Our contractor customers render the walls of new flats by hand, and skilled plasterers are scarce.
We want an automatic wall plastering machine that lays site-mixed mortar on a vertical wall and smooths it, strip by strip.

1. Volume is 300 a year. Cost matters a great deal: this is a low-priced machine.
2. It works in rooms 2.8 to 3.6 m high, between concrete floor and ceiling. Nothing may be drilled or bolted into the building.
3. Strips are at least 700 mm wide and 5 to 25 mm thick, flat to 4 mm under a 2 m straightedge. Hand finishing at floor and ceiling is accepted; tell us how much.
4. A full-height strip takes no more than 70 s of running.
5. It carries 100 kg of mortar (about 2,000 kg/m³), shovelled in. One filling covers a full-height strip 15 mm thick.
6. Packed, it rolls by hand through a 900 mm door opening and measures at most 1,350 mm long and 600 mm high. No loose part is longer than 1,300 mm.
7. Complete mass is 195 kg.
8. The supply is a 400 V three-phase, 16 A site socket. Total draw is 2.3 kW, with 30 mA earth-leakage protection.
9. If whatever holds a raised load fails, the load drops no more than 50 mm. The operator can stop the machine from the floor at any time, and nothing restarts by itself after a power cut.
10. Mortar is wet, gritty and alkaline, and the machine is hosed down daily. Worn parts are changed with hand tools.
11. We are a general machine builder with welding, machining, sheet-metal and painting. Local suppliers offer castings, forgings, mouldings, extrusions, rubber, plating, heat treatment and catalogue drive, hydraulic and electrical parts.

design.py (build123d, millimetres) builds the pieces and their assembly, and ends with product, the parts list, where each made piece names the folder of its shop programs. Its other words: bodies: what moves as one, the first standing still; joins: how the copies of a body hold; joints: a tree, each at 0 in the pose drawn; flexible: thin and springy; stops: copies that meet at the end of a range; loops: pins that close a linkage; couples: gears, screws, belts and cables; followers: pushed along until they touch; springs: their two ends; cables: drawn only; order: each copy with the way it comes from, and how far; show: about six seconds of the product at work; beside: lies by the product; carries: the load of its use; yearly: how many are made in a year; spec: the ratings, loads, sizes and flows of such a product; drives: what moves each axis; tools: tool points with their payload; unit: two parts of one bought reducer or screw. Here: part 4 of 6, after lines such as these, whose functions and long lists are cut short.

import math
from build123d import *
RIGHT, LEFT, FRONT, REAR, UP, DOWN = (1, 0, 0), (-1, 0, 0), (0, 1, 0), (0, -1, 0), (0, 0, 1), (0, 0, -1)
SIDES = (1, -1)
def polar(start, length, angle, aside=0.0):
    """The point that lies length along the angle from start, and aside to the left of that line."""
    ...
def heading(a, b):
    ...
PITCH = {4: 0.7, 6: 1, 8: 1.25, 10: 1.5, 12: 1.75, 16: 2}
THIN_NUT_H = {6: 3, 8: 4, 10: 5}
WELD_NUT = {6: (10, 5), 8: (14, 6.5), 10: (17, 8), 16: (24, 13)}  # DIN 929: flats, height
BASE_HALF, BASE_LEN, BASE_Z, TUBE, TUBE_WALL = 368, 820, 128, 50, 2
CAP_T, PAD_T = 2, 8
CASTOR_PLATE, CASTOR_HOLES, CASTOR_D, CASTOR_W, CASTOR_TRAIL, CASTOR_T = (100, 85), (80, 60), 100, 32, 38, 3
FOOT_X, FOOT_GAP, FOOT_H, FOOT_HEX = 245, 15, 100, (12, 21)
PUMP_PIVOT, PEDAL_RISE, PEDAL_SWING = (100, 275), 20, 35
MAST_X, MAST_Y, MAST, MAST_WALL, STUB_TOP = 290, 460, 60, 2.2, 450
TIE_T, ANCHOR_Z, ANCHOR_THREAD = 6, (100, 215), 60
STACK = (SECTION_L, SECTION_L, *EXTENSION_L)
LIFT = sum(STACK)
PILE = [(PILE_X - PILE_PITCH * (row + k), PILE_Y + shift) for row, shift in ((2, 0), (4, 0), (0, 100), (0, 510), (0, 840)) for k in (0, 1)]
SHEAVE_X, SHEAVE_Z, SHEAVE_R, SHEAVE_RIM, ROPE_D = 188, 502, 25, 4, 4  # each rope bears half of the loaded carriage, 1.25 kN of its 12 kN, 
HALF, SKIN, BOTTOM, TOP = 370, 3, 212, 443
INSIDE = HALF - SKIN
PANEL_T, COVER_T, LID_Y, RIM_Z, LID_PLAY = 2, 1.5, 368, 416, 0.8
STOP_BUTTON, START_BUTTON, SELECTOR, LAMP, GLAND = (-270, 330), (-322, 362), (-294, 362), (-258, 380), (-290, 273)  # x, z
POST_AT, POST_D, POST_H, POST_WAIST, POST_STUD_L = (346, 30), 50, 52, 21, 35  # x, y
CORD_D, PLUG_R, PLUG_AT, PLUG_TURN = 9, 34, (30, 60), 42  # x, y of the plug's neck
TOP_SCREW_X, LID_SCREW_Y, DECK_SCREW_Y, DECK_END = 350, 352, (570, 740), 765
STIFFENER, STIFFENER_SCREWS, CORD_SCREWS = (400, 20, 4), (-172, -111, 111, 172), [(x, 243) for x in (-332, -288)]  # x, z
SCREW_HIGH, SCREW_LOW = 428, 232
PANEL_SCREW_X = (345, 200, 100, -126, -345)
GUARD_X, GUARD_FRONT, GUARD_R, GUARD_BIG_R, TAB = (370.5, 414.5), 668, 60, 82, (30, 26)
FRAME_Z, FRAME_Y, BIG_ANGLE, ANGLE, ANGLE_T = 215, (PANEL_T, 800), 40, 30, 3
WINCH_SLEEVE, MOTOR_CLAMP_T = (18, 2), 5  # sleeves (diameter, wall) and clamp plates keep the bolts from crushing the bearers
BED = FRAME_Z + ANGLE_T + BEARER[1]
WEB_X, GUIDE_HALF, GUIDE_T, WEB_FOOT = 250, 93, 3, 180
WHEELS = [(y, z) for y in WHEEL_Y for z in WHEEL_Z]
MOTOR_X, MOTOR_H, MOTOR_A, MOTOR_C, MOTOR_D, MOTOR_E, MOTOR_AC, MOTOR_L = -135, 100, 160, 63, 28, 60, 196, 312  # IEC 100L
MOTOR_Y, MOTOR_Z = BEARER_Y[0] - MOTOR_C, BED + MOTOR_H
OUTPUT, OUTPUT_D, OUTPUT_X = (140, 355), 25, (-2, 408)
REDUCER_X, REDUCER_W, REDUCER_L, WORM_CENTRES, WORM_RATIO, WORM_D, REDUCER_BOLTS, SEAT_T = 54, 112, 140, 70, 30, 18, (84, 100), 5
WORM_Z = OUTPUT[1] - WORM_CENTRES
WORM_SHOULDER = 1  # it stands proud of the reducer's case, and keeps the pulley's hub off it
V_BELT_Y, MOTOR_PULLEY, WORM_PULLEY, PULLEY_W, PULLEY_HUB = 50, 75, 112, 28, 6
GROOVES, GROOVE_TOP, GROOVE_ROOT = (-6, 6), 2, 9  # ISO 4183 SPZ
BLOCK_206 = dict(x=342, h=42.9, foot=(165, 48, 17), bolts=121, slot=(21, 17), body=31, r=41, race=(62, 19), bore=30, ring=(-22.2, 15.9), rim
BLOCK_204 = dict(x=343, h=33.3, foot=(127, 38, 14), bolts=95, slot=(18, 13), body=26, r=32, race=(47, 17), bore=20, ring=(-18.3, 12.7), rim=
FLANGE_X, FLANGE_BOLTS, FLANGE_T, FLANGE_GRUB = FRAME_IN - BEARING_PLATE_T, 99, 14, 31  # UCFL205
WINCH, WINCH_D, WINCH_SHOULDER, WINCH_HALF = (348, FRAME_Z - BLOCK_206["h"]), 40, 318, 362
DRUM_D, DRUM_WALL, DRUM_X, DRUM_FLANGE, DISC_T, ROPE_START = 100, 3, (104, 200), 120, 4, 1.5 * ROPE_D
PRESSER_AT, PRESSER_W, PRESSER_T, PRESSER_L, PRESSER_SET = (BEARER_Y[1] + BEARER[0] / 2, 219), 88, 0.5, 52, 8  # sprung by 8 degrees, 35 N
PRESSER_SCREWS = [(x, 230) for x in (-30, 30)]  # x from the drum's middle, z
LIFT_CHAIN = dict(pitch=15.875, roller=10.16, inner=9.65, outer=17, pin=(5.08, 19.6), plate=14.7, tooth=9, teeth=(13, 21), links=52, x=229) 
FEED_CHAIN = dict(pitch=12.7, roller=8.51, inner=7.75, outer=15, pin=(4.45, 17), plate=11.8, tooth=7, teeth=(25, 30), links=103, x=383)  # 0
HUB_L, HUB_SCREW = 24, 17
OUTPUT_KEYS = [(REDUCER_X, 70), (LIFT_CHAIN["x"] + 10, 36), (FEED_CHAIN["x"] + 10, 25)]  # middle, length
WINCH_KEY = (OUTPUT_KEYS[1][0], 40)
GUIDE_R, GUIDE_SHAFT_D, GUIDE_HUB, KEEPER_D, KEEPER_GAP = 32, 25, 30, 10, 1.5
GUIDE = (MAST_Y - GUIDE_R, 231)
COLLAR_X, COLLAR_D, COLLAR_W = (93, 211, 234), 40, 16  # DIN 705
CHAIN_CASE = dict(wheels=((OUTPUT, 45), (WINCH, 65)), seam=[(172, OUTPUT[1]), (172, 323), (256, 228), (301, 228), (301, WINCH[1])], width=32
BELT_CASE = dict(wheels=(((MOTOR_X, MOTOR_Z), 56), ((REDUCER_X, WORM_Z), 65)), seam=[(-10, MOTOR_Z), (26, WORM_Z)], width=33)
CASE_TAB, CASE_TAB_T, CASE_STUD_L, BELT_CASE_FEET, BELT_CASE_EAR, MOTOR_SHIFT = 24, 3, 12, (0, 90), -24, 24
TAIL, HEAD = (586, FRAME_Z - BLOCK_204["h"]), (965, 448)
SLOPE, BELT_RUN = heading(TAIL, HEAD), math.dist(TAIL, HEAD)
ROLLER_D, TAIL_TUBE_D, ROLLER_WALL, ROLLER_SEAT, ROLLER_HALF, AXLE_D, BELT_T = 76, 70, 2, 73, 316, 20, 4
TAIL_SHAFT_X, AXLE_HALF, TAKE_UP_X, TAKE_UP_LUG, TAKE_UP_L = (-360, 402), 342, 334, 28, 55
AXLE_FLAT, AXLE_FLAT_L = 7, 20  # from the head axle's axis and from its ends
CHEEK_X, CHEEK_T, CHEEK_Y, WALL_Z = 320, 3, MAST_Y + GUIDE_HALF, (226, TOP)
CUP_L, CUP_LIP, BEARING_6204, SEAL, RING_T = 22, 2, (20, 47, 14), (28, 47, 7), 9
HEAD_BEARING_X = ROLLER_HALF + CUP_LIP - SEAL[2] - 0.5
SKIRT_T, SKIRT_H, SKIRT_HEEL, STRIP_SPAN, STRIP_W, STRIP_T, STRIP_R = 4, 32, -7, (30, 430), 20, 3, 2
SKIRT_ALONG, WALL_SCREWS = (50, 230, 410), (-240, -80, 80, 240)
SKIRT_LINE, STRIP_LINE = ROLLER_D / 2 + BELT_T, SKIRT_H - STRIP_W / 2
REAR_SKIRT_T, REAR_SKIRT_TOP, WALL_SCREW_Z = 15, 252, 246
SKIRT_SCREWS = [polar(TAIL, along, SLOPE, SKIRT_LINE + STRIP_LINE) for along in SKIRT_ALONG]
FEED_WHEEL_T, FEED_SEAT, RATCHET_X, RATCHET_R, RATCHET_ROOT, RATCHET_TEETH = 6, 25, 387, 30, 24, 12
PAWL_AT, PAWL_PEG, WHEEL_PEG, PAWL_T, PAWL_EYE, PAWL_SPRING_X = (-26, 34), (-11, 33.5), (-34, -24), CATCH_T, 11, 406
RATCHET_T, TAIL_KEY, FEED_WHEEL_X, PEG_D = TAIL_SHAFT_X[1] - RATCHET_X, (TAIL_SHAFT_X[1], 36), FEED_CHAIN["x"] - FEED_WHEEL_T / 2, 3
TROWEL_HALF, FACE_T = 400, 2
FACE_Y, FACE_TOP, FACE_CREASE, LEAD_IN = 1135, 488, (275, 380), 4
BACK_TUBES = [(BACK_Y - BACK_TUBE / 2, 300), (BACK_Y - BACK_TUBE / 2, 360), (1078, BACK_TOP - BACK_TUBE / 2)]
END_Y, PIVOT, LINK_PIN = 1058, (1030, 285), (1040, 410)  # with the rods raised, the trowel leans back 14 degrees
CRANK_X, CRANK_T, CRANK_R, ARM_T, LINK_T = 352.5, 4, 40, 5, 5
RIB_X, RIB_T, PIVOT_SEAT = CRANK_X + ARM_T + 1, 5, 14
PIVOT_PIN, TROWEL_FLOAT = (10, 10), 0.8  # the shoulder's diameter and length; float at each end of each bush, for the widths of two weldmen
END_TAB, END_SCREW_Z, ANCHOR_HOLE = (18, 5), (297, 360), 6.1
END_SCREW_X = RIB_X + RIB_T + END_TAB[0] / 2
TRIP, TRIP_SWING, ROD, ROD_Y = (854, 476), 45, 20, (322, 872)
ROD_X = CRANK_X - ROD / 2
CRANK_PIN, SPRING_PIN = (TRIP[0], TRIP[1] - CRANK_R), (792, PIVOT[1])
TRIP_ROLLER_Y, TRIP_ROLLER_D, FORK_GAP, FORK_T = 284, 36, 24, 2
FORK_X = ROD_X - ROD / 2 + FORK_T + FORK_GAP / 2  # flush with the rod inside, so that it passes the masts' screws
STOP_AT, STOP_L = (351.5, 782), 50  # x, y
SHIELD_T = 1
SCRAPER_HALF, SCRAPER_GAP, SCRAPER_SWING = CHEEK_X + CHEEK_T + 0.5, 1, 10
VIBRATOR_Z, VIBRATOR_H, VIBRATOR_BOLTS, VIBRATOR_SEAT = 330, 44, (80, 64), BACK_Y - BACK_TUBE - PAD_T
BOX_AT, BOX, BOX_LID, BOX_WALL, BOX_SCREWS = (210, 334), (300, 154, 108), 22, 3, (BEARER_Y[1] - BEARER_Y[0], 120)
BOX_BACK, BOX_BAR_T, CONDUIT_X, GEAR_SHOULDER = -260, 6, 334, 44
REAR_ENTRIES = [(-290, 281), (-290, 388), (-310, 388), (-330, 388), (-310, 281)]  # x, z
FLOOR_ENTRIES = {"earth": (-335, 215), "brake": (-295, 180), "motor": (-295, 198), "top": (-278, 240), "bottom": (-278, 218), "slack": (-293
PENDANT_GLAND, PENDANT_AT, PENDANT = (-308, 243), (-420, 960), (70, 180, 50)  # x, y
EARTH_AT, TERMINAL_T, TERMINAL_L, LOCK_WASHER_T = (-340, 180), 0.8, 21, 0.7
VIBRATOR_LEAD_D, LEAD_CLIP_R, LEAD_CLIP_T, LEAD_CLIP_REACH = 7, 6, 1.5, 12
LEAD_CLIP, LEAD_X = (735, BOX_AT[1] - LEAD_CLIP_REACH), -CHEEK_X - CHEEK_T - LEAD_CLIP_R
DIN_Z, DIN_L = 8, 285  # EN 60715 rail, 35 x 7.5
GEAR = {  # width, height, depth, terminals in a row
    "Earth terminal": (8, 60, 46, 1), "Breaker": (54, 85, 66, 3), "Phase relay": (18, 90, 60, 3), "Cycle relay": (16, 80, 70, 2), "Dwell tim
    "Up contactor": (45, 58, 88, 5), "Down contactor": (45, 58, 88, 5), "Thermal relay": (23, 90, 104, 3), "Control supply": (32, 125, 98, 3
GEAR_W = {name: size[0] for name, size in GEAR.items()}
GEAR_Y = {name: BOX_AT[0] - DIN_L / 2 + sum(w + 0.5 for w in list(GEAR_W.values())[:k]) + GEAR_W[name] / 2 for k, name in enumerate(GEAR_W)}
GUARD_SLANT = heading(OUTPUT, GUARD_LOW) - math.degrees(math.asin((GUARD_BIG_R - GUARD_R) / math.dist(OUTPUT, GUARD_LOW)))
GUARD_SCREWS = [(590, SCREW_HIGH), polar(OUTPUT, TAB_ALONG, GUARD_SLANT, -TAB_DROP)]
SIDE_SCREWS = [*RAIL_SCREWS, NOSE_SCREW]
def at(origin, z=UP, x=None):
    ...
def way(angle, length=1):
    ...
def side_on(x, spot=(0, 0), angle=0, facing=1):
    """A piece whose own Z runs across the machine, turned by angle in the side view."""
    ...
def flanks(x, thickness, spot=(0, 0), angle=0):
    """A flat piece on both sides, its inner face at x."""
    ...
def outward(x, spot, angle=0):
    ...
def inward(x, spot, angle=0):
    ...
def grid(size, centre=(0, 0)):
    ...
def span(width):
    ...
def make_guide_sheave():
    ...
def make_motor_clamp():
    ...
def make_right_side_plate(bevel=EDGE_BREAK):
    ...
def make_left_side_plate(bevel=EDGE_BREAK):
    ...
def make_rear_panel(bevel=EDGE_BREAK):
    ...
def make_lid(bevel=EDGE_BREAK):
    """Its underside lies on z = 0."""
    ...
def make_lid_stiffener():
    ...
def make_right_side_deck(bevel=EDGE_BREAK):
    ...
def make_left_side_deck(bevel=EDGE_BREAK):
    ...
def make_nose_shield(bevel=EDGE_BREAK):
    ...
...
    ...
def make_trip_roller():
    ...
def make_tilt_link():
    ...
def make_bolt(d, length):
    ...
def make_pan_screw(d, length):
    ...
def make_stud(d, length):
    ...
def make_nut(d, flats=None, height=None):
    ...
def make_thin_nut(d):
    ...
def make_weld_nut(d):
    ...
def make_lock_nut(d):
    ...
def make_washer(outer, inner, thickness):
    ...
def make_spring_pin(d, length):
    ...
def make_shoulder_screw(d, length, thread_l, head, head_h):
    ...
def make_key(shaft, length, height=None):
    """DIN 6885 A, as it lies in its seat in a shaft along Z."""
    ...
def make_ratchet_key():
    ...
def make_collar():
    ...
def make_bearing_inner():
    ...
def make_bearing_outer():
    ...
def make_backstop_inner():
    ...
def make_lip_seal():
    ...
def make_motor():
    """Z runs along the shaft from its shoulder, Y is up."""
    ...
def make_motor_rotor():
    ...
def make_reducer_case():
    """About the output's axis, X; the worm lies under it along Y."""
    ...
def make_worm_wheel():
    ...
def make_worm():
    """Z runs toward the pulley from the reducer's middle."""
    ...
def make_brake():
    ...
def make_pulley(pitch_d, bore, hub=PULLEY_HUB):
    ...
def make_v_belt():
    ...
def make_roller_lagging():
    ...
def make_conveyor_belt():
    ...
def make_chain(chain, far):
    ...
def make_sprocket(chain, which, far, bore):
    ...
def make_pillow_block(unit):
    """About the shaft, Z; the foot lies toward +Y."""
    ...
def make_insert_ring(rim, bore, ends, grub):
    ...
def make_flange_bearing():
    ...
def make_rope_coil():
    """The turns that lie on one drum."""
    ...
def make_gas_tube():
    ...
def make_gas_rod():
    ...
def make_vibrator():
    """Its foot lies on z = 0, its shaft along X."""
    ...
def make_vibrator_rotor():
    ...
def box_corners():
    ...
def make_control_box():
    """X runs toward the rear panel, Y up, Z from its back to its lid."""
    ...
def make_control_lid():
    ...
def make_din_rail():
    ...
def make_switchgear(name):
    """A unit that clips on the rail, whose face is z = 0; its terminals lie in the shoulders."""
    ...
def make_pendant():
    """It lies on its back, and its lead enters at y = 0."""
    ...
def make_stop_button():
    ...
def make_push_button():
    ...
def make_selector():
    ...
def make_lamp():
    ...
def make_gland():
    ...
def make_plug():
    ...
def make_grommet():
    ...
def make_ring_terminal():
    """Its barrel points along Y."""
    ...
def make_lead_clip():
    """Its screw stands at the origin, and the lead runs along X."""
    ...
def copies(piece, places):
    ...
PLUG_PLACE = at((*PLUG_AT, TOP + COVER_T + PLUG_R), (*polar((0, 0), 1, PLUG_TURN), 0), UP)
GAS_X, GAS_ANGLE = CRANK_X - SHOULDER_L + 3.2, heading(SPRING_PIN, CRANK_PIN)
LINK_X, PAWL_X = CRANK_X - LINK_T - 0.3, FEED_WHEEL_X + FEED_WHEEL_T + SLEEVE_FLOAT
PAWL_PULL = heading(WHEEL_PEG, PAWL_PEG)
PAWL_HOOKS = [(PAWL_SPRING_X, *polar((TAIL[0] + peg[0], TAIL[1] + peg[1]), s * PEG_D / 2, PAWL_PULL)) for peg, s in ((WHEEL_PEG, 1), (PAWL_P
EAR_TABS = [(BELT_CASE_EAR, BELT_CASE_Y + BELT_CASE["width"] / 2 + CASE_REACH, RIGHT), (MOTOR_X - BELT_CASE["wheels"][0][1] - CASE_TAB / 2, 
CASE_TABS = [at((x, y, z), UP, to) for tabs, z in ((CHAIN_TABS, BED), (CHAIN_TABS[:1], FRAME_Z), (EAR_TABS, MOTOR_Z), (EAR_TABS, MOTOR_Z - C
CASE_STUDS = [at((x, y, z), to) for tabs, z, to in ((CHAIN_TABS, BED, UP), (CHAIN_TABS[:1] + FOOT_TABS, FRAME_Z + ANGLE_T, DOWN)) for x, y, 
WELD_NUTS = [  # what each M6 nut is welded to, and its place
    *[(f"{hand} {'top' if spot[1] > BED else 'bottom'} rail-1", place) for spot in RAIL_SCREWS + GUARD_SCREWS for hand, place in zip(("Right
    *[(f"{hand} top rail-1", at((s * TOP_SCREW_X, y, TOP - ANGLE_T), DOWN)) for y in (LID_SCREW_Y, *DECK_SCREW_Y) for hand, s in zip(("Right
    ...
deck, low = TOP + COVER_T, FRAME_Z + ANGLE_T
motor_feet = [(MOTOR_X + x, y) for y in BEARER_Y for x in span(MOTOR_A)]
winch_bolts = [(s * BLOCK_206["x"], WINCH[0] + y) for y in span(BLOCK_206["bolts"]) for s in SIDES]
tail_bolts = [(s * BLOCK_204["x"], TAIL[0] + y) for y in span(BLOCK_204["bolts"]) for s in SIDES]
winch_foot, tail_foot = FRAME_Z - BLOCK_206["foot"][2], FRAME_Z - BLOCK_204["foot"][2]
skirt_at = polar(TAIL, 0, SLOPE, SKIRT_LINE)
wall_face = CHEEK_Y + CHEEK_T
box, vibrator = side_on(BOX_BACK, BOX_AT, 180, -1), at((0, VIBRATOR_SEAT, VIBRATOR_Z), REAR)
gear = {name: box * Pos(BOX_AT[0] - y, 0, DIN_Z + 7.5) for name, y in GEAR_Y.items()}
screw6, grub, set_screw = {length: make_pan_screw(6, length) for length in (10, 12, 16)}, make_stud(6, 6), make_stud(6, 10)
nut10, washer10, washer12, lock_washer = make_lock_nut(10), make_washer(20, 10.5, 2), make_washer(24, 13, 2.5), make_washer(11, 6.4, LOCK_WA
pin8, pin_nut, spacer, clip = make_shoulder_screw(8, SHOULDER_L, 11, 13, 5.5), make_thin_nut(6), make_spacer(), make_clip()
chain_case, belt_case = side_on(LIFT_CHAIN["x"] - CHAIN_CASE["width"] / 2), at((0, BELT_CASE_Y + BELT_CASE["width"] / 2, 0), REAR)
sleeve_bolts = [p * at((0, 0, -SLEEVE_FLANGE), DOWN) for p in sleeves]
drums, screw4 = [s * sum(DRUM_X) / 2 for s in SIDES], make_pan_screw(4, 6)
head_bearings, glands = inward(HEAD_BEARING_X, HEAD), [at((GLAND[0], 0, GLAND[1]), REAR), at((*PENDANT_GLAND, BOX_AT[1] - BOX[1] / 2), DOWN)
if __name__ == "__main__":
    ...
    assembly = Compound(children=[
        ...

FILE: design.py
        *copies(make_guide_sheave(), outward(SHEAVE_X - SHEAVE_R, GUIDE)),  # Guide sheave
        *copies(make_collar(), [p for x in COLLAR_X for p in outward(x, GUIDE, -90)]),  # Collar
        *copies(make_stud(8, 8), [at((s * (x + COLLAR_W / 2), GUIDE[0], GUIDE[1] - GUIDE_SHAFT_D / 2 - 8), DOWN) for x in COLLAR_X for s in SIDES]),  # Collar screw
        side_on(0, WINCH) * make_winding_shaft(),  # Winding shaft-1
        *copies(make_drum_barrel(), outward(DRUM_X[0], WINCH)),  # Drum barrel
        *copies(make_drum_flange(), [*inward(DRUM_X[0], WINCH), *outward(DRUM_X[1], WINCH)]),  # Drum flange
        *copies(make_rope_coil(), outward(DRUM_X[0], WINCH)),  # Rope coil
        *copies(make_rope_presser(), [side_on(x, PRESSER_AT) for x in drums]),  # Rope presser
        *copies(screw4, [at((middle + x, PRESSER_AT[0] + PRESSER_T, z), FRONT) for middle in drums for x, z in PRESSER_SCREWS]),  # Presser screw
        side_on(LIFT_CHAIN["x"], WINCH) * make_sprocket(LIFT_CHAIN, 1, WINCH, WINCH_D),  # Winch sprocket-1
        *copies(make_pillow_block(BLOCK_206), [side_on(s * BLOCK_206["x"], WINCH) for s in SIDES]),  # Winch bearing
        *copies(make_insert_ring(*(BLOCK_206[k] for k in ("rim", "bore", "ring", "grub"))), [side_on(s * BLOCK_206["x"], WINCH, 90 - 90 * s, s) for s in SIDES]),  # Winch bearing ring
        *copies(grub, [at((s * (BLOCK_206["x"] + BLOCK_206["grub"]), WINCH[0], WINCH[1] - BLOCK_206["bore"] / 2 - 6), DOWN) for s in SIDES]),  # Grub screw
        *copies(make_washer(35, 13, 5), [at((*p, winch_foot), DOWN) for p in winch_bolts]),  # Winch washer
        *copies(make_bolt(12, 60), [at((*p, winch_foot - 5), DOWN) for p in winch_bolts[:2]]),  # Long winch bolt
        *copies(make_bolt(12, 40), [at((*p, winch_foot - 5), DOWN) for p in winch_bolts[2:]]),  # Short winch bolt
        *copies(make_lock_nut(12), [at((*p, z)) for p, z in zip(winch_bolts, (BED, BED, low, low))]),  # Winch nut
        at((REDUCER_X, *OUTPUT)) * make_reducer_case(),  # Reducer case-1
        side_on(REDUCER_X, OUTPUT) * make_worm_wheel(),  # Worm wheel-1
        at((REDUCER_X, OUTPUT[0], WORM_Z), REAR) * make_worm(),  # Worm-1
        at((REDUCER_X, OUTPUT[0] + REDUCER_L / 2, WORM_Z), FRONT, UP) * make_brake(),  # Brake-1
        *copies(make_bolt(10, 20), [at((*p, BED), DOWN) for p in grid(REDUCER_BOLTS, (REDUCER_X, OUTPUT[0]))]),  # Reducer bolt
        side_on(0, OUTPUT) * make_output_shaft(),  # Output shaft-1
        side_on(OUTPUT_KEYS[0][0], OUTPUT) * make_key(OUTPUT_D, OUTPUT_KEYS[0][1]),  # Long key-1
        side_on(OUTPUT_KEYS[1][0], OUTPUT) * make_key(OUTPUT_D, OUTPUT_KEYS[1][1]),  # Lift key-1
        side_on(OUTPUT_KEYS[2][0], OUTPUT) * make_key(OUTPUT_D, OUTPUT_KEYS[2][1]),  # Feed key-1
        side_on(WINCH_KEY[0], WINCH) * make_key(WINCH_D, WINCH_KEY[1]),  # Winch key-1
        side_on(LIFT_CHAIN["x"], OUTPUT) * make_sprocket(LIFT_CHAIN, 0, WINCH, OUTPUT_D),  # Lift sprocket-1
        side_on(FEED_CHAIN["x"], OUTPUT) * make_sprocket(FEED_CHAIN, 0, TAIL, OUTPUT_D),  # Feed sprocket-1
        *copies(set_screw, [at((c["x"] + HUB_SCREW, y, z + d / 2 + 10)) for c, (y, z), d in ((LIFT_CHAIN, OUTPUT, OUTPUT_D), (FEED_CHAIN, OUTPUT, OUTPUT_D), (LIFT_CHAIN, WINCH, WINCH_D))]),  # Set screw
        *copies(set_screw, [at((x, V_BELT_Y - GROOVES[0], z + d / 2 + 10)) for x, z, d in ((REDUCER_X, WORM_Z, WORM_D), (MOTOR_X, MOTOR_Z, MOTOR_D))]),  # Set screw
        side_on(FLANGE_X, OUTPUT, 0, -1) * make_flange_bearing(),  # Output bearing-1
        side_on(FLANGE_X, OUTPUT, 0, -1) * make_insert_ring(34, OUTPUT_D, (2, 36), FLANGE_GRUB),  # Output bearing ring-1
        *copies(grub, [at((FLANGE_X - FLANGE_GRUB, OUTPUT[0], OUTPUT[1] + OUTPUT_D / 2 + 6))]),  # Grub screw
        *copies(washer12, [side_on(FLANGE_X - FLANGE_T, (OUTPUT[0] + y, OUTPUT[1]), 0, -1) for y in span(FLANGE_BOLTS)]),  # Flange washer
        *copies(make_bolt(12, 30), [side_on(FLANGE_X - FLANGE_T - 2.5, (OUTPUT[0] + y, OUTPUT[1]), 0, -1) for y in span(FLANGE_BOLTS)]),  # Flange bolt
        side_on(LIFT_CHAIN["x"], OUTPUT) * make_chain(LIFT_CHAIN, WINCH),  # Lift chain-1
        side_on(FEED_CHAIN["x"], OUTPUT) * make_chain(FEED_CHAIN, TAIL),  # Feed chain-1
        at((MOTOR_X, MOTOR_Y, MOTOR_Z), REAR) * make_motor(),  # Motor-1
        at((MOTOR_X, MOTOR_Y, MOTOR_Z), REAR) * make_motor_rotor(),  # Motor rotor-1
        *copies(washer10, [at((*p, BED + 13)) for p in motor_feet]),  # Motor washer
        *copies(make_motor_clamp(), [at((*p, low), DOWN) for p in motor_feet]),  # Motor clamp
        *copies(make_bolt(10, 55), [at((*p, low - MOTOR_CLAMP_T), DOWN) for p in motor_feet]),  # Motor bolt
        *copies(nut10, [at((*p, BED + 15)) for p in motor_feet]),  # Motor nut
        at((MOTOR_X, V_BELT_Y, MOTOR_Z), REAR) * make_pulley(MOTOR_PULLEY, MOTOR_D),  # Motor pulley-1
        at((REDUCER_X, V_BELT_Y, WORM_Z), REAR) * make_pulley(WORM_PULLEY, WORM_D, PULLEY_HUB - WORM_SHOULDER),  # Worm pulley-1
        *copies(make_v_belt(), [at((MOTOR_X, V_BELT_Y + y, MOTOR_Z), REAR, (REDUCER_X - MOTOR_X, 0, WORM_Z - MOTOR_Z)) for y in GROOVES]),  # V belt
        chain_case * make_upper_chain_rim(),  # Upper chain rim-1
        chain_case * make_lower_chain_rim(),  # Lower chain rim-1
        chain_case * Pos(0, 0, CHAIN_CASE["width"]) * make_upper_chain_hub_plate(),  # Upper chain hub plate-1
        chain_case * Pos(0, 0, CHAIN_CASE["width"]) * make_lower_chain_hub_plate(),  # Lower chain hub plate-1
        chain_case * Pos(0, 0, -COVER_T) * make_upper_chain_shaft_plate(),  # Upper chain shaft plate-1
        chain_case * Pos(0, 0, -COVER_T) * make_lower_chain_shaft_plate(),  # Lower chain shaft plate-1
        belt_case * make_upper_belt_rim(),  # Upper belt rim-1
        belt_case * make_lower_belt_rim(),  # Lower belt rim-1
        belt_case * Pos(0, 0, -COVER_T) * make_upper_belt_hub_plate(),  # Upper belt hub plate-1
        belt_case * Pos(0, 0, -COVER_T) * make_lower_belt_hub_plate(),  # Lower belt hub plate-1
        belt_case * Pos(0, 0, BELT_CASE["width"]) * make_upper_belt_shaft_plate(),  # Upper belt shaft plate-1
        belt_case * Pos(0, 0, BELT_CASE["width"]) * make_lower_belt_shaft_plate(),  # Lower belt shaft plate-1
        *copies(make_case_tab(), CASE_TABS),  # Case tab
        *copies(make_stud(6, CASE_STUD_L), [p * Pos(0, 0, CASE_STUD_L) for p in CASE_STUDS]),  # Case stud
        *copies(make_lock_nut(6), [p * Pos(0, 0, CASE_TAB_T) for p in CASE_STUDS]),  # Case nut
        *copies(screw6[12], [at((x, y, MOTOR_Z + CASE_TAB_T)) for x, y, _ in EAR_TABS]),  # Case screw
        side_on(0, TAIL) * make_tail_shaft(),  # Tail shaft-1
        side_on(0, TAIL) * make_tail_tube(),  # Tail tube-1
        side_on(0, TAIL) * make_roller_lagging(),  # Roller lagging-1
        *copies(make_roller_disc(), inward(ROLLER_HALF - 4, TAIL)),  # Roller disc
        *copies(make_pillow_block(BLOCK_204), [side_on(s * BLOCK_204["x"], TAIL) for s in SIDES]),  # Tail bearing
        *copies(make_insert_ring(*(BLOCK_204[k] for k in ("rim", "bore", "ring", "grub"))), [side_on(s * BLOCK_204["x"], TAIL, 90 - 90 * s, s) for s in SIDES]),  # Tail bearing ring
        *copies(grub, [at((s * (BLOCK_204["x"] + BLOCK_204["grub"]), TAIL[0], TAIL[1] - AXLE_D / 2 - 6), DOWN) for s in SIDES]),  # Grub screw
        *copies(washer10, [at((*p, tail_foot), DOWN) for p in tail_bolts]),  # Tail washer
        *copies(make_bolt(10, 35), [at((*p, tail_foot - 2), DOWN) for p in tail_bolts]),  # Tail bolt
        *copies(nut10, [at((*p, low)) for p in tail_bolts]),  # Tail nut
        side_on(0, HEAD, SLOPE) * make_head_axle(),  # Head axle-1
        side_on(0, HEAD) * make_head_tube(),  # Head tube-1
        *copies(make_bearing_cup(), inward(ROLLER_HALF, HEAD)),  # Bearing cup
        head_bearings[0] * make_bearing_outer(),  # Head bearing outer-1
        head_bearings[0] * make_bearing_inner(),  # Head bearing inner-1
        head_bearings[1] * make_bearing_outer(),  # Backstop outer-1
        head_bearings[1] * make_backstop_inner(),  # Backstop inner-1
        *copies(make_lip_seal(), inward(ROLLER_HALF + CUP_LIP, HEAD)),  # Lip seal
        *copies(make_axle_ring(), outward(HEAD_BEARING_X + 0.25, HEAD)),  # Axle ring
        *copies(make_bolt(8, TAKE_UP_L), [at((s * TAKE_UP_X, *polar(HEAD, TAKE_UP_L - TAKE_UP_LUG, SLOPE)), way(SLOPE)) for s in SIDES]),  # Take up screw
        *copies(make_thin_nut(8), [at((s * TAKE_UP_X, *polar(HEAD, AXLE_FLAT, SLOPE)), way(SLOPE)) for s in SIDES]),  # Take up nut
        side_on(0, TAIL, SLOPE) * make_conveyor_belt(),  # Conveyor belt-1
        *copies(make_side_skirt(), flanks(CHEEK_X - SKIRT_T, SKIRT_T, skirt_at, SLOPE)),  # Side skirt
        *copies(make_side_strip(), flanks(CHEEK_X - SKIRT_T - STRIP_T, STRIP_T, skirt_at, SLOPE)),  # Side strip
        side_on(0, (wall_face, WALL_SCREW_Z)) * make_rear_skirt(),  # Rear skirt-1
        at((0, wall_face + REAR_SKIRT_T + STRIP_T, WALL_SCREW_Z - STRIP_LINE), REAR) * make_rear_strip(),  # Rear strip-1
        *copies(screw6[16], [p for spot in SKIRT_SCREWS for p in inward(CHEEK_X - SKIRT_T - STRIP_T, spot)]),  # Skirt screw
        *copies(make_pan_screw(6, 30), [at((x, wall_face + REAR_SKIRT_T + STRIP_T, WALL_SCREW_Z), FRONT) for x in WALL_SCREWS]),  # Long skirt screw
        side_on(FEED_WHEEL_X, TAIL) * make_feed_wheel(),  # Feed wheel-1
        side_on(FEED_WHEEL_X, TAIL) * make_feed_bush(),  # Feed bush-1
        side_on(RATCHET_X, TAIL) * make_ratchet(),  # Ratchet-1
        side_on(RATCHET_X, TAIL) * Pos(AXLE_D / 2 - 3.5, 0) * make_ratchet_key(),  # Ratchet key-1
        side_on(TAIL_SHAFT_X[1], TAIL) * make_washer(30, 6.4, 1.5),  # End washer-1
        side_on(TAIL_SHAFT_X[1] + 1.5, TAIL) * lock_washer,  # End lock washer-1
        side_on(TAIL_SHAFT_X[1] + 1.5 + LOCK_WASHER_T, TAIL) * make_bolt(6, 12),  # End bolt-1
        side_on(PAWL_X, TAIL) * make_pawl(),  # Pawl-1
        sleeve_bolts[2] * make_bolt(8, 25),  # Pawl bolt-1
        side_on(FEED_WHEEL_X - THIN_NUT_H[8], TAIL) * Pos(*PAWL_AT) * make_thin_nut(8),  # Pawl nut-1
        side_on(PAWL_X, TAIL) * Pos(*PAWL_PEG) * make_spring_pin(PEG_D, 24),  # Pawl peg-1
        side_on(FEED_WHEEL_X, TAIL) * Pos(*WHEEL_PEG) * make_spring_pin(PEG_D, 30),  # Wheel peg-1
        at(PAWL_HOOKS[0], way(PAWL_PULL)) * make_pawl_spring(),  # Pawl spring-1
        side_on(0, PIVOT) * make_trowel_face(),  # Trowel face-1
        at((0, *PIVOT)) * make_right_trowel_end(),  # Right trowel end-1
        at((0, *PIVOT)) * make_left_trowel_end(),  # Left trowel end-1
        *copies(make_trowel_rib(), flanks(RIB_X, RIB_T, PIVOT)),  # Trowel rib
        *copies(make_trowel_tube(), [side_on(0, spot) for spot in BACK_TUBES]),  # Trowel tube
        at((0, 0, FACE_TOP)) * make_scraper(),  # Scraper-1
        *copies(make_scraper_ear(), flanks(SCRAPER_HALF, FACE_T, HEAD)),  # Scraper ear
        *copies(make_trowel_tab(), [at((s * END_SCREW_X, END_Y + FACE_T + END_TAB[1], 0), REAR) for s in SIDES]),  # Trowel tab
        *copies(screw6[10], [at((s * END_SCREW_X, END_Y, z), REAR) for z in END_SCREW_Z for s in SIDES]),  # Trowel screw
        vibrator * Pos(0, 0, -PAD_T) * make_vibrator_seat(),  # Vibrator seat-1
        vibrator * make_vibrator(),  # Vibrator-1
        vibrator * make_vibrator_rotor(),  # Vibrator rotor-1
        *copies(lock_washer, [vibrator * Pos(*p, 8) for p in grid(VIBRATOR_BOLTS)]),  # Vibrator lock washer
        *copies(make_bolt(6, 16), [vibrator * Pos(*p, 8 + LOCK_WASHER_T) for p in grid(VIBRATOR_BOLTS)]),  # Vibrator bolt
        *copies(make_pivot_bush(), outward(CRANK_X, PIVOT)),  # Pivot bush
        *copies(make_shoulder_screw(*PIVOT_PIN, 13, 16, 7), inward(RIB_X, PIVOT)),  # Pivot pin
        *copies(make_nut(8), outward(RIB_X + RIB_T, PIVOT)),  # Pivot nut
        *copies(make_trip_rod(), [at((s * ROD_X, *TRIP), FRONT) for s in SIDES]),  # Trip rod
        *copies(make_trip_crank(), flanks(CRANK_X, CRANK_T, TRIP, TRIP_SWING)),  # Trip crank
        *copies(make_trip_fork(), [at((s * FORK_X, TRIP_ROLLER_Y, TRIP[1])) for s in SIDES]),  # Trip fork
        *copies(make_trip_roller(), outward(FORK_X, (TRIP_ROLLER_Y, TRIP[1]))),  # Trip roller
        *copies(make_bolt(8, 40), inward(FORK_X - FORK_GAP / 2 - FORK_T, (TRIP_ROLLER_Y, TRIP[1]))),  # Roller bolt

        *copies(make_lock_nut(8), outward(FORK_X + FORK_GAP / 2 + FORK_T, (TRIP_ROLLER_Y, TRIP[1]))),  # Roller nut
        *copies(make_trip_bush(), [*outward(CRANK_X - ROD - 0.3, TRIP), *inward(CRANK_X + CRANK_T + 0.3, TRIP)]),  # Trip bush
        *copies(make_bolt(8, 60), inward(CHEEK_X, TRIP)),  # Trip bolt
        *copies(make_lock_nut(8), outward(HALF, TRIP)),  # Trip nut
        *copies(make_stud(10, STOP_L), [at((s * STOP_AT[0], STOP_AT[1], TRIP[1] - ROD / 2)) for s in SIDES]),  # Stop stud
        *copies(make_weld_nut(10), [at((s * STOP_AT[0], STOP_AT[1], TOP)) for s in SIDES]),  # Stop nut
        *copies(make_thin_nut(10), [at((s * STOP_AT[0], STOP_AT[1], TOP + WELD_NUT[10][1])) for s in SIDES]),  # Stop lock nut
        *copies(make_tilt_link(), flanks(LINK_X, LINK_T, CRANK_PIN, heading(CRANK_PIN, LINK_PIN))),  # Tilt link
        *copies(pin8, inward(CRANK_X, CRANK_PIN)),  # Crank pin
        *copies(pin8, inward(RIB_X, LINK_PIN)),  # Link pin
        *copies(pin8, inward(CRANK_X, SPRING_PIN)),  # Anchor pin
        *copies(pin_nut, outward(CRANK_X + CRANK_T, CRANK_PIN)),  # Crank nut
        *copies(pin_nut, outward(RIB_X + RIB_T, LINK_PIN)),  # Link nut
        *copies(pin_nut, outward(CRANK_X + ARM_T, SPRING_PIN)),  # Anchor nut
        *copies(make_gas_tube(), outward(GAS_X, CRANK_PIN, GAS_ANGLE + 180)),  # Gas spring tube
        *copies(make_gas_rod(), outward(GAS_X, SPRING_PIN, GAS_ANGLE + 180)),  # Gas spring rod
        side_on(INSIDE) * make_right_side_plate(),  # Right side plate-1
        side_on(-HALF) * make_left_side_plate(),  # Left side plate-1
        *copies(make_nose_shield(), flanks(INSIDE - SHIELD_T, SHIELD_T)),  # Nose shield
        *copies(screw6[12], [p for spot in SIDE_SCREWS for p in outward(HALF, spot)]),  # Side screw
        *copies(screw6[12], [side_on(-HALF, spot, 0, -1) for spot in GUARD_SCREWS]),  # Side screw
        *copies(screw6[16], [side_on(HALF + PANEL_T, spot) for spot in GUARD_SCREWS]),  # Guard screw
        at((0, PANEL_T, 0), REAR) * make_rear_panel(),  # Rear panel-1
        *copies(screw6[10], [at((x, 0, SCREW_LOW), REAR) for x in PANEL_SCREW_X]),  # Panel screw
        *copies(screw4, [at((x, 0, z), REAR) for x, z in CORD_SCREWS]),  # Small panel screw
        at((0, 0, TOP)) * make_lid(),  # Lid-1
        at((0, LID_SCREW_Y, TOP), DOWN) * make_lid_stiffener(),  # Lid stiffener-1
        *copies(screw4, [at((x, LID_SCREW_Y, deck)) for x in STIFFENER_SCREWS]),  # Stiffener screw
        at((0, 0, TOP)) * make_right_side_deck(),  # Right side deck-1
        at((0, 0, deck), DOWN, LEFT) * make_left_side_deck(),  # Left side deck-1
        *copies(screw6[10], [at((s * TOP_SCREW_X, y, deck)) for y in (LID_SCREW_Y, *DECK_SCREW_Y) for s in SIDES]),  # Top screw
        *copies(make_cord_post(), [at((s * POST_AT[0], POST_AT[1], deck)) for s in SIDES]),  # Cord post
        *copies(make_weld_nut(8), [at((s * POST_AT[0], POST_AT[1], TOP - ANGLE_T), DOWN) for s in SIDES]),  # Post nut
        *copies(make_stud(8, POST_STUD_L), [at((s * POST_AT[0], POST_AT[1], TOP - ANGLE_T - WELD_NUT[8][1]), DOWN) for s in SIDES]),  # Post stud
        side_on(GUARD_X[0]) * make_guard_rim(),  # Guard rim-1
        side_on(GUARD_X[1]) * make_guard_face(),  # Guard face-1
        side_on(HALF) * make_guard_back(),  # Guard back-1
        *copies(make_guard_tab(), [side_on(HALF, spot, turn) for spot, turn in zip(GUARD_SCREWS, (0, GUARD_SLANT + 180))]),  # Guard tab
        box * make_control_box(),  # Control box-1
        box * Pos(0, 0, BOX[2]) * make_control_lid(),  # Control lid-1
        *copies(screw6[10], [box * Pos(*p, BOX_WALL) for p in grid(BOX_SCREWS)]),  # Box screw
        *copies(make_pan_screw(4, 30), [box * Pos(*p, BOX[2] + BOX_LID) for p in box_corners()]),  # Control lid screw
        box * Pos(0, 0, DIN_Z) * make_din_rail(),  # Mounting rail-1
        *copies(screw4, [box * Pos(x, 0, DIN_Z + 1) for x in span(DIN_L - 40)]),  # Rail screw
        gear["Earth terminal"] * make_switchgear("Earth terminal"),  # Earth terminal-1
        gear["Breaker"] * make_switchgear("Breaker"),  # Breaker-1
        gear["Phase relay"] * make_switchgear("Phase relay"),  # Phase relay-1
        gear["Cycle relay"] * make_switchgear("Cycle relay"),  # Cycle relay-1
        gear["Control supply"] * make_switchgear("Control supply"),  # Control supply-1
        gear["Dwell timer"] * make_switchgear("Dwell timer"),  # Dwell timer-1
        *copies(make_switchgear("Up contactor"), [gear["Up contactor"], gear["Down contactor"]]),  # Contactor
        gear["Thermal relay"] * make_switchgear("Thermal relay"),  # Thermal relay-1
        gear["Vibrator relay"] * make_switchgear("Vibrator relay"),  # Vibrator relay-1
        at((STOP_BUTTON[0], 0, STOP_BUTTON[1]), REAR) * make_stop_button(),  # Stop button-1
        at((STOP_BUTTON[0], PANEL_T, STOP_BUTTON[1]), FRONT) * make_nut(22, 27, 6),  # Stop button nut-1
        at((START_BUTTON[0], 0, START_BUTTON[1]), REAR) * make_push_button(),  # Push button-1
        at((SELECTOR[0], 0, SELECTOR[1]), REAR) * make_selector(),  # Selector-1
        at((LAMP[0], 0, LAMP[1]), REAR) * make_lamp(),  # Lamp-1
        *copies(make_nut(16, 19, 3), [at((x, PANEL_T, z), FRONT) for x, z in (START_BUTTON, SELECTOR, LAMP)]),  # Panel nut
        *copies(make_gland(), glands),  # Gland
        *copies(make_nut(20, 26, 6), [p * at((0, 0, -wall), DOWN) for p, wall in zip(glands, (PANEL_T, BOX_WALL))]),  # Gland nut
        at((*PENDANT_AT, 0)) * make_pendant(),  # Pendant-1
        *copies(make_grommet(), [at((-CONDUIT_X, y, BOX_AT[1]), FRONT) for y in (MAST_Y - GUIDE_HALF, CHEEK_Y - GUIDE_T)]),  # Grommet
        at((*EARTH_AT, low)) * make_ring_terminal(),  # Earth lug-1
        at((*EARTH_AT, low + TERMINAL_T)) * lock_washer,  # Earth lock washer-1
        at((*EARTH_AT, low + TERMINAL_T + LOCK_WASHER_T)) * screw6[10],  # Earth screw-1
        side_on(-CHEEK_X - CHEEK_T, LEAD_CLIP, 0, -1) * make_lead_clip(),  # Cable clamp-1
        side_on(-CHEEK_X - CHEEK_T - LEAD_CLIP_T, LEAD_CLIP, 0, -1) * screw4,  # Clamp screw-1
        PLUG_PLACE * make_plug(),  # Plug-1
    ])



BLUE, BLACK, WHITE, ZINC = "#6b86dc paint", "#17181a paint", "#f1ecdc plastic", "zinc steel"
STEEL, HANDS, PHASES, CONTROL_PAIR = "mild steel S235", ("right", "left"), ("brown", "black", "grey"), ("red", "blue")


def made(material, finish, *names):
    return {name: {"folder": name.lower().replace(" ", "_"), "material": material, "finish": finish} for name in names}


def standard(size, *names):
    return {name: {"bought": size} for name in names}


def unit(title, material, finish, grams, *threads):
    return {"bought": title, "material": material, "finish": finish, "grams": grams, **({"threads": list(threads)} if threads else {})}


def thread(d, start, length, along=UP, male=False, pitch=None):
    return {"male": male, "d": d, "pitch": pitch or PITCH[d], "from": list(start), "to": [p + length * a for p, a in zip(start, along)]}


def each(name, last, first=1, step=1):
    return [f"{name}-{k}" for k in range(first, last + 1, step)]


def nth(k, *names):
    return [f"{name}-{k}" for name in names]


def hinge(name, on, spot, axis, **more):
    return {"name": name, "type": "hinge", "on": on, "moves": name, "at": list(spot), "axis": list(axis), **more}


def slide(name, on, spot, axis, limits, **more):
    return {**hinge(name, on, spot, axis), "type": "slide", "range": list(limits), **more}


def put(names, source=UP, travel=60):
    return {"put": [names] if isinstance(names, str) else names, "from": list(source), "travel": travel}


def via(names, *path):
    return {"put": [names] if isinstance(names, str) else names, "path": [list(move) for move in path]}


def paired(name, last=2, first=1, travel=40, out=1):
    """Two steps: the right-hand copies and the left-hand ones, from outside (1) or from the middle (-1)."""
    return [put(each(name, last, first + k, 2), (s * out, 0, 0), travel) for k, s in enumerate(SIDES)]


def from_inside(name, last, rise, ahead=0):
    """Two steps for what sits between the rails: it comes down in the carriage's middle and moves out sideways."""
    return [via(each(name, last, k, 2), (0, 0, rise), (-s * 58, ahead, 0), (0, 0, 240)) for k, s in enumerate(SIDES, 1)]


def grub_steps(first):
    return [via(f"Grub screw-{first + k}", (0, 0, -5.5), (-s * 3, 0, 0), (0, 0, -60)) for k, s in enumerate(SIDES)]


def nuts_on(*hosts):
    return [put(f"Weld nut-{k}", Plane(place).z_dir, 20) for k, (host, place) in enumerate(WELD_NUTS, 1) if host in hosts]


def group(name, first, *steps):
    return {"group": name, "steps": [{"put": [first] if isinstance(first, str) else first}, *steps]}


def wound(name):
    # Ropes and lagging are wound on; a chain is closed with its connecting link, the conveyor belt laced, and the V-belts slipped on with the motor slid in
    return {"put": [name], "in_place": "wound"}


def lead(d, finish, *points, on="carriage"):
    return {"d": d, "finish": finish, "through": [[p[2] if len(p) > 2 else on, list(p[0]), list(p[1])] for p in points]}


SECTIONS = [*each("Mast section", 4), *[c for name in ("Long", "Middle", "Short") for c in each(f"{name} extension", 2)]]
MAST_BODIES = [f"{hand} mast {tier + 1}" for tier in range(len(STACK)) for hand in HANDS]
HEAD_CLEAR, PLUG_IN = LIFT + 600, 200


def erection(k):
    """For section k: a point of its swing's axis, that axis, the swing, and the rise that seats it."""
    tier, (x, y), lean = k // 2, PILE[k], SIDES[k % 2]
    start, end = Vector(lean * x, y, MAST / 2), Vector(MAST_X, MAST_Y, STUB_TOP + sum(STACK[:tier]))
    centre = Vector(end.X - start.Z, end.X - start.Z + end.Y - start.X, 0)
    centre += Vector(1, 1, 1) * (sum(start) - sum(centre)) / 3
    return (lean * centre.X, centre.Y, centre.Z), (lean, 1, 1), 120 * lean, sum(end) - sum(start)


def seated(sections, above=0):
    return {f"{MAST_BODIES[k]}.slide": erection(k)[3] + above for k in sections}


def swung(sections):
    return {f"{MAST_BODIES[k]}.turn": erection(k)[2] for k in sections}


def mast_joint(k):
    centre, about, swing, rise = erection(k)
    return {**hinge(MAST_BODIES[k], "stand", centre, UP), "type": "turn-slide", "about": list(about), "loose": True,
            "range": {"slide": [0, rise + PLUG_IN], "turn": sorted((0, swing))}, "after": {"head": HEAD_CLEAR, **seated([k], PLUG_IN)}}


ERECTED = {"head": LIFT, **seated(range(len(SECTIONS))), **swung(range(len(SECTIONS)))}
WINCH_RATIO = 360 / (math.pi * DRUM_D)  # degrees a millimetre of lift
FEED_RATIO = WINCH_RATIO * LIFT_CHAIN["teeth"][1] / LIFT_CHAIN["teeth"][0] * FEED_CHAIN["teeth"][0] / FEED_CHAIN["teeth"][1]
TRIP_RISE = (TRIP[0] - TRIP_ROLLER_Y) * math.radians(TRIP_SWING)  # the tracks fold the rods over the last of the climb


def hoist_rope(s):
    rise = heading(WINCH, GUIDE) + math.degrees(math.asin((DRUM_D / 2 - GUIDE_R) / math.dist(WINCH, GUIDE)))
    live, dead = s * (SHEAVE_X - SHEAVE_R), s * (SHEAVE_X + SHEAVE_R)
    return lead(ROPE_D, "dark grey steel", ((live, *polar(WINCH, DRUM_D / 2, rise - 90)), way(rise), "winch"), ((live, *polar(GUIDE, GUIDE_R, rise - 90)), way(rise)),
                ((live, MAST_Y, GUIDE[1]), UP), ((live, MAST_Y, SHEAVE_Z), UP, "head"), ((s * SHEAVE_X, MAST_Y, SHEAVE_Z + SHEAVE_R), (s, 0, 0), "head"),
                ((dead, MAST_Y, SHEAVE_Z), DOWN, "head"), ((dead, MAST_Y, ANCHOR_Z[1]), DOWN, "stand"))


def supply_cord():
    """From the breaker through the gland, up the rear corner, three times round both posts in a figure of eight, to the plug."""
    (px, py), r, level = POST_AT, POST_D / 2 + CORD_D / 2 - 1, TOP + COVER_T + 17
    points = [(terminal("Breaker", -1), DOWN), ((GLAND[0], BOX_REAR, REAR_ENTRIES[0][1]), REAR), ((GLAND[0], 10, GLAND[1]), REAR), ((GLAND[0], -32, GLAND[1]), REAR),
              ((GLAND[0] + 6, -64, GLAND[1] + 55), UP), ((GLAND[0] - 25, -30, TOP - 14), (-0.7, 0.5, 0.7))]
    for turn in range(3):
        z = level + turn * CORD_D
        points += [((-px - r, py, z), FRONT), ((-px, py + r, z), RIGHT), ((0, py + 4 - 4 * turn, z - 12 - 4 * turn), (1, -0.1, 0)), ((px, py - r, z), RIGHT), ((px + r, py, z), FRONT), ((px, py + r, z), LEFT)]
        if turn < 2:
            points += [((0, py - 2 + 10 * turn, level + 6), (-1, -0.1, 0)), ((-px, py - r, z + CORD_D), LEFT)]
        if turn == 0:  # a bight hangs down the far corner
            points += [((-HALF - 14, -14, TOP - 70), DOWN), ((-HALF - 10, 22, GLAND[1] - 15), FRONT), ((-HALF - 16, py + 16, TOP - 70), UP)]
    neck = Plane(PLUG_PLACE)
    points += [((130, py - 2, level + 14), (-1, -0.2, 0)), ((40, py - 26, level), LEFT), ((12, py, level + 16), FRONT), (tuple(neck.origin), tuple(neck.z_dir))]
    return lead(CORD_D, "#f0bb1c rubber", *points)


BOX_REAR, BOX_FLOOR, WIRE_X = BOX_AT[0] - BOX[0] / 2, BOX_AT[1] - BOX[1] / 2, BOX_BACK - DIN_Z - 7.5 - GEAR_SHOULDER + 10
EARTH_END = Vector(*EARTH_AT, FRAME_Z + ANGLE_T) + Vector(0, TERMINAL_L, 2.2)


def terminal(name, side, shift=0):
    """Where a wire enters a unit on the rail, above (1) or below (-1)."""
    return (WIRE_X, GEAR_Y[name] + shift, BOX_AT[1] + side * GEAR[name][1] / 2)


def pole(name, side, k, count):
    return Vector(terminal(name, side, GEAR_W[name] * ((k + 0.5) / count - 0.5)))


def crossover(k):
    """One phase from under the contactors, over their faces, into the top of the thermal relay."""
    start, end, face = pole("Down contactor", -1, k, 3), pole("Thermal relay", 1, k, 3), BOX_BACK - BOX[2] - 6
    return lead(3, f"{PHASES[k]} rubber", (start, DOWN), (start + Vector(-32, 0, -20), LEFT), ((face, start.Y, BOX_AT[1] - 16), UP),
                ((face, start.Y, BOX_AT[1] + 24), UP), (end + Vector(-22, -10, 18), (1, 0.6, 0)), (end, DOWN))


def jumpers(a, b, side, colours, back, poles=(0, 1, 2)):
    """One wire of each colour from unit a to these poles of unit b, above (1) or below (-1) the tallest unit on the way."""
    level, wires = BOX_AT[1] + side * (max(GEAR[name][1] for name, y in GEAR_Y.items() if GEAR_Y[a] <= y <= GEAR_Y[b]) / 2 + 9), []
    for k, colour in enumerate(colours):
        start, end = (pole(name, side, n, len(colours)) + Vector(back + 3.5 * k, 0, 0) for name, n in ((a, k), (b, poles[k])))
        run = [((start.X, y, level), FRONT) for y in (start.Y + 8, end.Y - 8)]
        wires.append(lead(3, f"{colour} rubber", (start, (0, 0, side)), *run, (end, (0, 0, -side))))
    return wires


def outgoing(d, source, entry, *points):
    return lead(d, "black rubber", (terminal(source, -1), DOWN), ((*FLOOR_ENTRIES[entry], BOX_FLOOR), DOWN), *points)


def pendant_lead():
    """4 m long, so that the pendant stays in the operator's hand with the carriage at the top."""
    (x, y), floor = PENDANT_AT, CORD_D / 2
    points = [(terminal("Up contactor", -1), DOWN), ((*PENDANT_GLAND, BOX_FLOOR + 10), DOWN), ((*PENDANT_GLAND, BOX_FLOOR - 32), DOWN), ((-BASE_HALF, PENDANT_GLAND[1], 180), (-1, 0, -0.3))]
    for turn in range(3):
        points += [((x + s * 35, y - back, floor + turn * CORD_D), (0, s, 0), "base") for s, back in ((1, 560), (1, 150), (-1, 150), (-1, 560))]
    return lead(CORD_D, "black rubber", *points, ((x + 35, y - 560, floor + 3 * CORD_D), FRONT, "base"), ((x, y - 30, PENDANT[2] / 2), FRONT, "base"))


def panel_lead(spot, depth, entry, target, side):
    x, z = REAR_ENTRIES[entry]
    end = (max(x, WIRE_X), *terminal(target, side)[1:])
    return lead(4, "grey rubber", ((spot[0], depth, spot[1]), FRONT), ((x, BOX_REAR, z), FRONT), ((x, end[1] - 20, BOX_AT[1] + side * 60), FRONT), (end, (0, 0, -side)))


BASE_WELDS = [
    *[pair for k in (1, 2) for pair in (
        ("End rail-1", f"Rear side rail-{k}"), ("End rail-2", f"Front side rail-{k}"), nth(k, "Low rail", "Rear side rail"), nth(k, "Low rail", "Front side rail"),
        nth(k, "Tube cap", "Rear side rail"), (f"Tube cap-{k + 2}", f"Front side rail-{k}"), (f"Tube cap-{k + 4}", f"Low rail-{k}"), (f"Tube cap-{k + 6}", f"Low rail-{k}"),
        ("Sill-1", f"Low rail-{k}"), (f"Foot nut-{k}", "Sill-1"), nth(k, "Foot wheel", "Foot"), nth(k, "Tip nut", "Low gauge"),
        (f"Castor pad-{k}", "End rail-1"), nth(k, "Castor pad", "Rear side rail"),
        (f"Castor pad-{k + 2}", "End rail-2"), (f"Castor pad-{k + 2}", f"Front side rail-{k}"), (f"Low sleeve-{k}", "End rail-2"), nth(k, "Gauge nut", "Low sleeve"))],
    ("Pump shelf-1", "End rail-1"), ("Handle stem-1", "Handle bar-1")]
MAST_WELDS = [
    *zip(each("Spigot", len(SECTIONS)), SECTIONS),  # plug welds
    ("Striker-1", "Top beam-1"),
    *[pair for k in (1, 2) for pair in (
        (f"Mast stub-{k}", "Mast tie-1"), nth(k, "Stub spigot", "Mast stub"), (f"Head socket-{k}", "Top beam-1"), (f"Trip track-{k}", "Top beam-1"),
        nth(k, "Top sleeve", "Trip track"), (f"Gauge nut-{k + 2}", f"Top sleeve-{k}"), (f"Top gauge-{k}", "Straightedge-1"))]]
FRAME_WELDS = [  # the beads on the corner posts' outer faces and round the sleeves are dressed flush
    *[pair for k, hand, rear in ((1, "Right", "Short rear angle-1"), (2, "Left", "Long rear angle-1")) for pair in (
        *[(upright, f"{hand} {rail} rail-1") for rail in ("bottom", "top") for upright in
          (*nth(k, "Corner post", "Trowel arm"), *each("Pin bar", 4, k, 2), f"{hand} guide box-1", *(["Bearing plate-1"] if k == 1 else []))],
        *[(cross, f"{hand} bottom rail-1") for cross in (rear, "Front angle-1", *each("Bearer", 2))],
        *[(piece, f"{hand} top rail-1") for piece in ("Top cross angle-1", *nth(k, "Stop nut", "Post nut"))],
        ("Reducer seat-1", f"Bearer-{k}"), nth(k, "Box bar", "Bearer"),
        *[(piece, f"{hand} guide box-1") for piece in (*nth(k, "Catch lug", "Catch anvil", "Cheek"), "Trough wall-1", "Rope keeper-1")],
        *[(piece, f"Cheek-{k}") for piece in ("Trough wall-1", "Front angle-1", f"Take up lug-{k}", f"Nose stay-{k}", *each("Belt slat", 4))], (f"Gate nut-{k}", "Gate-1"), (f"Gate end-{k}", "Gate-1"))],
    *[(sleeve, "Bearer-2") for sleeve in each("Winch sleeve", 2)], *[(f"{hand} bay side-1", "Bay floor-1") for hand in ("Right", "Left")],
    *[(f"Weld nut-{k}", host) for k, (host, _) in enumerate(WELD_NUTS, 1)],
    ("Guard face-1", "Guard rim-1"), ("Guard tab-1", "Guard rim-1"), ("Guard tab-2", "Guard rim-1")]
SHELLS = {  # each shell's tabs, and the piece that each is welded to
    ("Upper", "chain"): {1: "hub plate", 2: "shaft plate"}, ("Lower", "chain"): {3: "hub plate"},
    ("Upper", "belt"): {4: "hub plate", 5: "rim"}, ("Lower", "belt"): {6: "hub plate", 7: "rim", 8: "shaft plate", 9: "shaft plate"}}
CASE_PIECES = [f"{half} {case} {piece}" for half, case in SHELLS for piece in ("rim", "hub plate", "shaft plate")]
CASE_WELDS = [
    *[(f"{half} {case} {side} plate-1", f"{half} {case} rim-1") for half, case in SHELLS for side in ("hub", "shaft")],
    *[(f"Case tab-{k}", f"{half} {case} {piece}-1") for (half, case), tabs in SHELLS.items() for k, piece in tabs.items()],
    *[(f"Case stud-{k}", "Bearer-2" if k < 4 else "Long rear angle-1") for k in range(1, 6)], ("Guard back-1", "Right side plate-1")]
WORK_WELDS = [
    *[(f"Drum flange-{k}", other) for k in range(1, 5) for other in ("Winding shaft-1", f"Drum barrel-{2 - k % 2}")],
    *[(tube, other) for tube in each("Trowel tube", 3) for other in ("Trowel face-1", *each("Trowel rib", 2))],  # stitched
    *[pair for k, hand in ((1, "Right"), (2, "Left")) for pair in (
        (f"Roller disc-{k}", "Tail shaft-1"), (f"Roller disc-{k}", "Tail tube-1"), (f"Bearing cup-{k}", "Head tube-1"), ("Vibrator seat-1", f"Trowel tube-{k}"),
        (f"{hand} trowel end-1", "Trowel face-1"), nth(k, "Trowel tab", "Trowel rib"), (f"Scraper ear-{k}", "Scraper-1"), nth(k, "Trip crank", "Trip rod"), nth(k, "Trip fork", "Trip rod"))]]

RAIL_UNITS = [*nth(1, *[name for name in GEAR if "contactor" not in name]), *each("Contactor", 2)]
STUB_SCREWS = each("Mast screw", 2 * len(SECTIONS) + 4, 2 * len(SECTIONS) + 1)

BASE_STEPS = [
    {"put": ["Sill-1"]}, put(each("Foot nut", 2), DOWN), *paired("Low rail"), put(each("Tube cap", 6, 5), REAR), put(each("Tube cap", 8, 7), FRONT),
    put(each("Rear side rail", 2) + each("Front side rail", 2)), put(each("Tube cap", 4)), put("End rail-1", REAR), put("End rail-2", FRONT),
    put(each("Castor pad", 4), DOWN), put("Pump shelf-1", DOWN), put(each("Low sleeve", 2), FRONT), *paired("Gauge nut"),
    *[put(nth(k, "Castor plate", "Castor fork", "Castor wheel"), DOWN) for k in range(1, 5)],
    *[via(f"Castor bolt-{4 * k + n + 1}", (0, 0, -11), (2 * x, 0, 0), (0, 0, -110)) for k in range(4) for n, (x, _) in enumerate(grid(CASTOR_HOLES))],
    *[step for k, hand in zip((1, 2), HANDS) for step in (group(f"{hand} foot", f"Foot-{k}", put(f"Foot wheel-{k}", UP, FOOT_H)), put(f"@{hand} foot", DOWN))],
    put(each("Low gauge", 2), FRONT, 100), put(each("Tip nut", 2), FRONT), put(each("Tip screw", 2), FRONT), *paired("Gauge screw"),
    *[put(nth(k, "Ram barrel", "Ram rod", "Ram nut")) for k in (1, 2)], put(each("Ram bolt", 8), DOWN, 20),
    put(nth(1, "Pump body", "Pump rocker")), put(each("Pump bolt", 2), DOWN), put("Pedal-1", way(90 - PEDAL_RISE)), put(each("Pedal bolt", 2), way(90 - PEDAL_RISE)),
    group("handle", "Handle stem-1", put("Handle bar-1", REAR)),
    group("valve", nth(1, "Valve body", "Valve spindle"), put("@handle", REAR), put("Handle pin-1", LEFT)), put("@valve", DOWN), put(each("Valve bolt", 2), DOWN),
    group("stand", "Mast tie-1", put(each("Mast stub", 2)), put(each("Stub spigot", 2), UP, 80), put(each("Rope nut", 2)), put(each("Rope terminal", 2)), put(each("Rope nut", 4, 3), DOWN)),
    put("@stand", UP, 300), put(each("Ram pin", 2), REAR, 70), put(STUB_SCREWS[:2], RIGHT), put(STUB_SCREWS[2:], LEFT)]
FRAME_STEPS = [
    *[put(f"{hand} bottom rail-1", DOWN) for hand in ("Right", "Left")], put("Bearer-2"), put(each("Winch sleeve", 2)),
    put("Reducer seat-1"), put(nth(1, "Long rear angle", "Short rear angle", "Front angle")),
    *nuts_on(*nth(1, "Right bottom rail", "Left bottom rail", "Long rear angle", "Short rear angle")), put(each("Case stud", 2)), put(each("Case stud", 5, 3), DOWN),
    put(each("Corner post", 2)), put(nth(1, "Right top rail", "Left top rail")), *nuts_on(*nth(1, "Right top rail", "Left top rail")),
    put(each("Stop nut", 2)), *from_inside("Post nut", 2, -40, ahead=58), put("Top cross angle-1"), *paired("Pin bar", 4, out=-1),
    put("Bearing plate-1", LEFT), put(each("Box bar", 2), RIGHT), *paired("Trowel arm", out=-1), put("Right guide box-1", LEFT), put("Left guide box-1", RIGHT),
    *paired("Catch lug", out=-1), *paired("Catch anvil"), put("Rope keeper-1", DOWN), put("Trough wall-1", FRONT),
    put(each("Cheek", 2), UP, 280), *nuts_on("Trough wall-1", *each("Cheek", 2)),
    put(each("Belt slat", 4), UP, 220), *paired("Take up lug"), *paired("Nose stay"),
    *paired("Pivot bush", travel=15, out=-1), put(each("Rest pin", 4), DOWN),
    *from_inside("Rest nut", 2, 16, ahead=58), *[via(f"Rest nut-{k}", (0, 0, 15), (-s * 58, 0, 0), (0, -45, 0), (0, 0, -120)) for k, s in zip((3, 4), SIDES)],
    put(each("Stop stud", 2)), put(each("Stop lock nut", 2)), put("Earth lug-1"), put("Earth lock washer-1"), put("Earth screw-1"),
    put("Grommet-1", REAR, 15), put("Grommet-2", FRONT, 15), put("Cable clamp-1", LEFT), put("Clamp screw-1", LEFT)]
LIFT_STEPS = [
    put(each("Rope presser", 2), FRONT, 20), put(each("Presser screw", 4), FRONT),
    put("@winch", DOWN, 100), put(each("Winch washer", 4), DOWN), put(each("Long winch bolt", 2) + each("Short winch bolt", 2), DOWN), *from_inside("Winch nut", 2, 20),
    put("@tail roller", DOWN, 100), put(each("Tail washer", 4), DOWN), put(each("Tail bolt", 4), DOWN), *[via(each("Tail nut", 4, k, 2), (0, 0, 60), (s * 6, 0, 0), (0, 0, 100)) for k, s in zip((1, 2), SIDES)],
    *[via(f"Guide wheel-{2 * n + k}", (0, 0, 355 - z), (0, MAST_Y - y, 0), (s * 130, 0, 0)) for n, (y, z) in enumerate(WHEELS) for k, s in ((1, 1), (2, -1))],
    *paired("Wheel pin", 8, travel=130), put(each("Wheel clip", 8), UP, 20), *paired("Seat screw", out=-1), *paired("Catch spring", out=-1),
    put("@right catch", LEFT), put("@left catch", RIGHT), put("Rope sensor-1", FRONT, 12), via("Sensor nut-1", (0, 40, 0), (60, 0, 0)),
    *[via(f"Catch bolt-{k}", (0, s * 38, 0), (-s * 120, 0, 0)) for k, s in zip((1, 2), SIDES)],
    *[put(each(name, last, k, 2), (0, s * side, 0), 40)
      for name, last, side in (("Catch nut", 2, -1), ("Rope roller", 4, 1), ("Rope roller axle", 4, 1), ("Lug nut", 4, -1)) for k, s in zip((1, 2), SIDES)],
    *[put(nth(k, "Limit switch", "Switch lever"), RIGHT, 100) for k in (1, 2)], put(each("Switch screw", 4), RIGHT, 35),
    via("@reducer", (0, 0, 4), (-90, 0, 0), (0, 0, 240)), put(each("Reducer bolt", 4), DOWN), put(each("Flange washer", 2), LEFT, 35), put(each("Flange bolt", 2), LEFT, 35), wound("Lift chain-1"),
    via("@lower chain case", (0, 0, -34), way(-45.4, 105), (0, 0, -80)), put("Case nut-3", DOWN), via("@upper chain case", (0, 0, 40), (-3, 0, 0), (0, 0, 240)), put(each("Case nut", 2), UP, 220),
    via("@motor", (0, 0, 2), (6, 17, 0), (0, 0, 240)), put(each("Motor washer", 4), UP, 10), via(each("Motor clamp", 4), (0, 0, -3), (0, -30, 0), (0, 0, -100)), put(each("Motor bolt", 4), DOWN),
    put(each("Motor nut", 4), UP, 17), wound("V belt-2"), wound("V belt-1"),
    put("@lower belt case", DOWN, 150), put(each("Case nut", 5, 4), DOWN), put("@upper belt case", UP, 180), put(each("Case screw", 2), UP, 120),
    *paired("Collar", 6, 5, 200, -1), *paired("Collar", 4, 3, 180, -1), *paired("Guide sheave", travel=130, out=-1), *paired("Collar", out=-1),
    put("Guide shaft-1", RIGHT, 640), put(each("Collar screw", 6), DOWN), *[via(f"Winch nut-{k}", (0, 0, 16), (0, 50, 0), (0, 0, 50), (s * 60, 0, 0)) for k, s in zip((3, 4), SIDES)],
    put("@control box", LEFT, 120), put(each("Box screw", 4), LEFT, 120), put("Gland-2", DOWN), via("Gland nut-2", (0, 0, 10), (-100, 0, 0)),
    put("Control lid-1", LEFT), put(each("Control lid screw", 4), LEFT)]
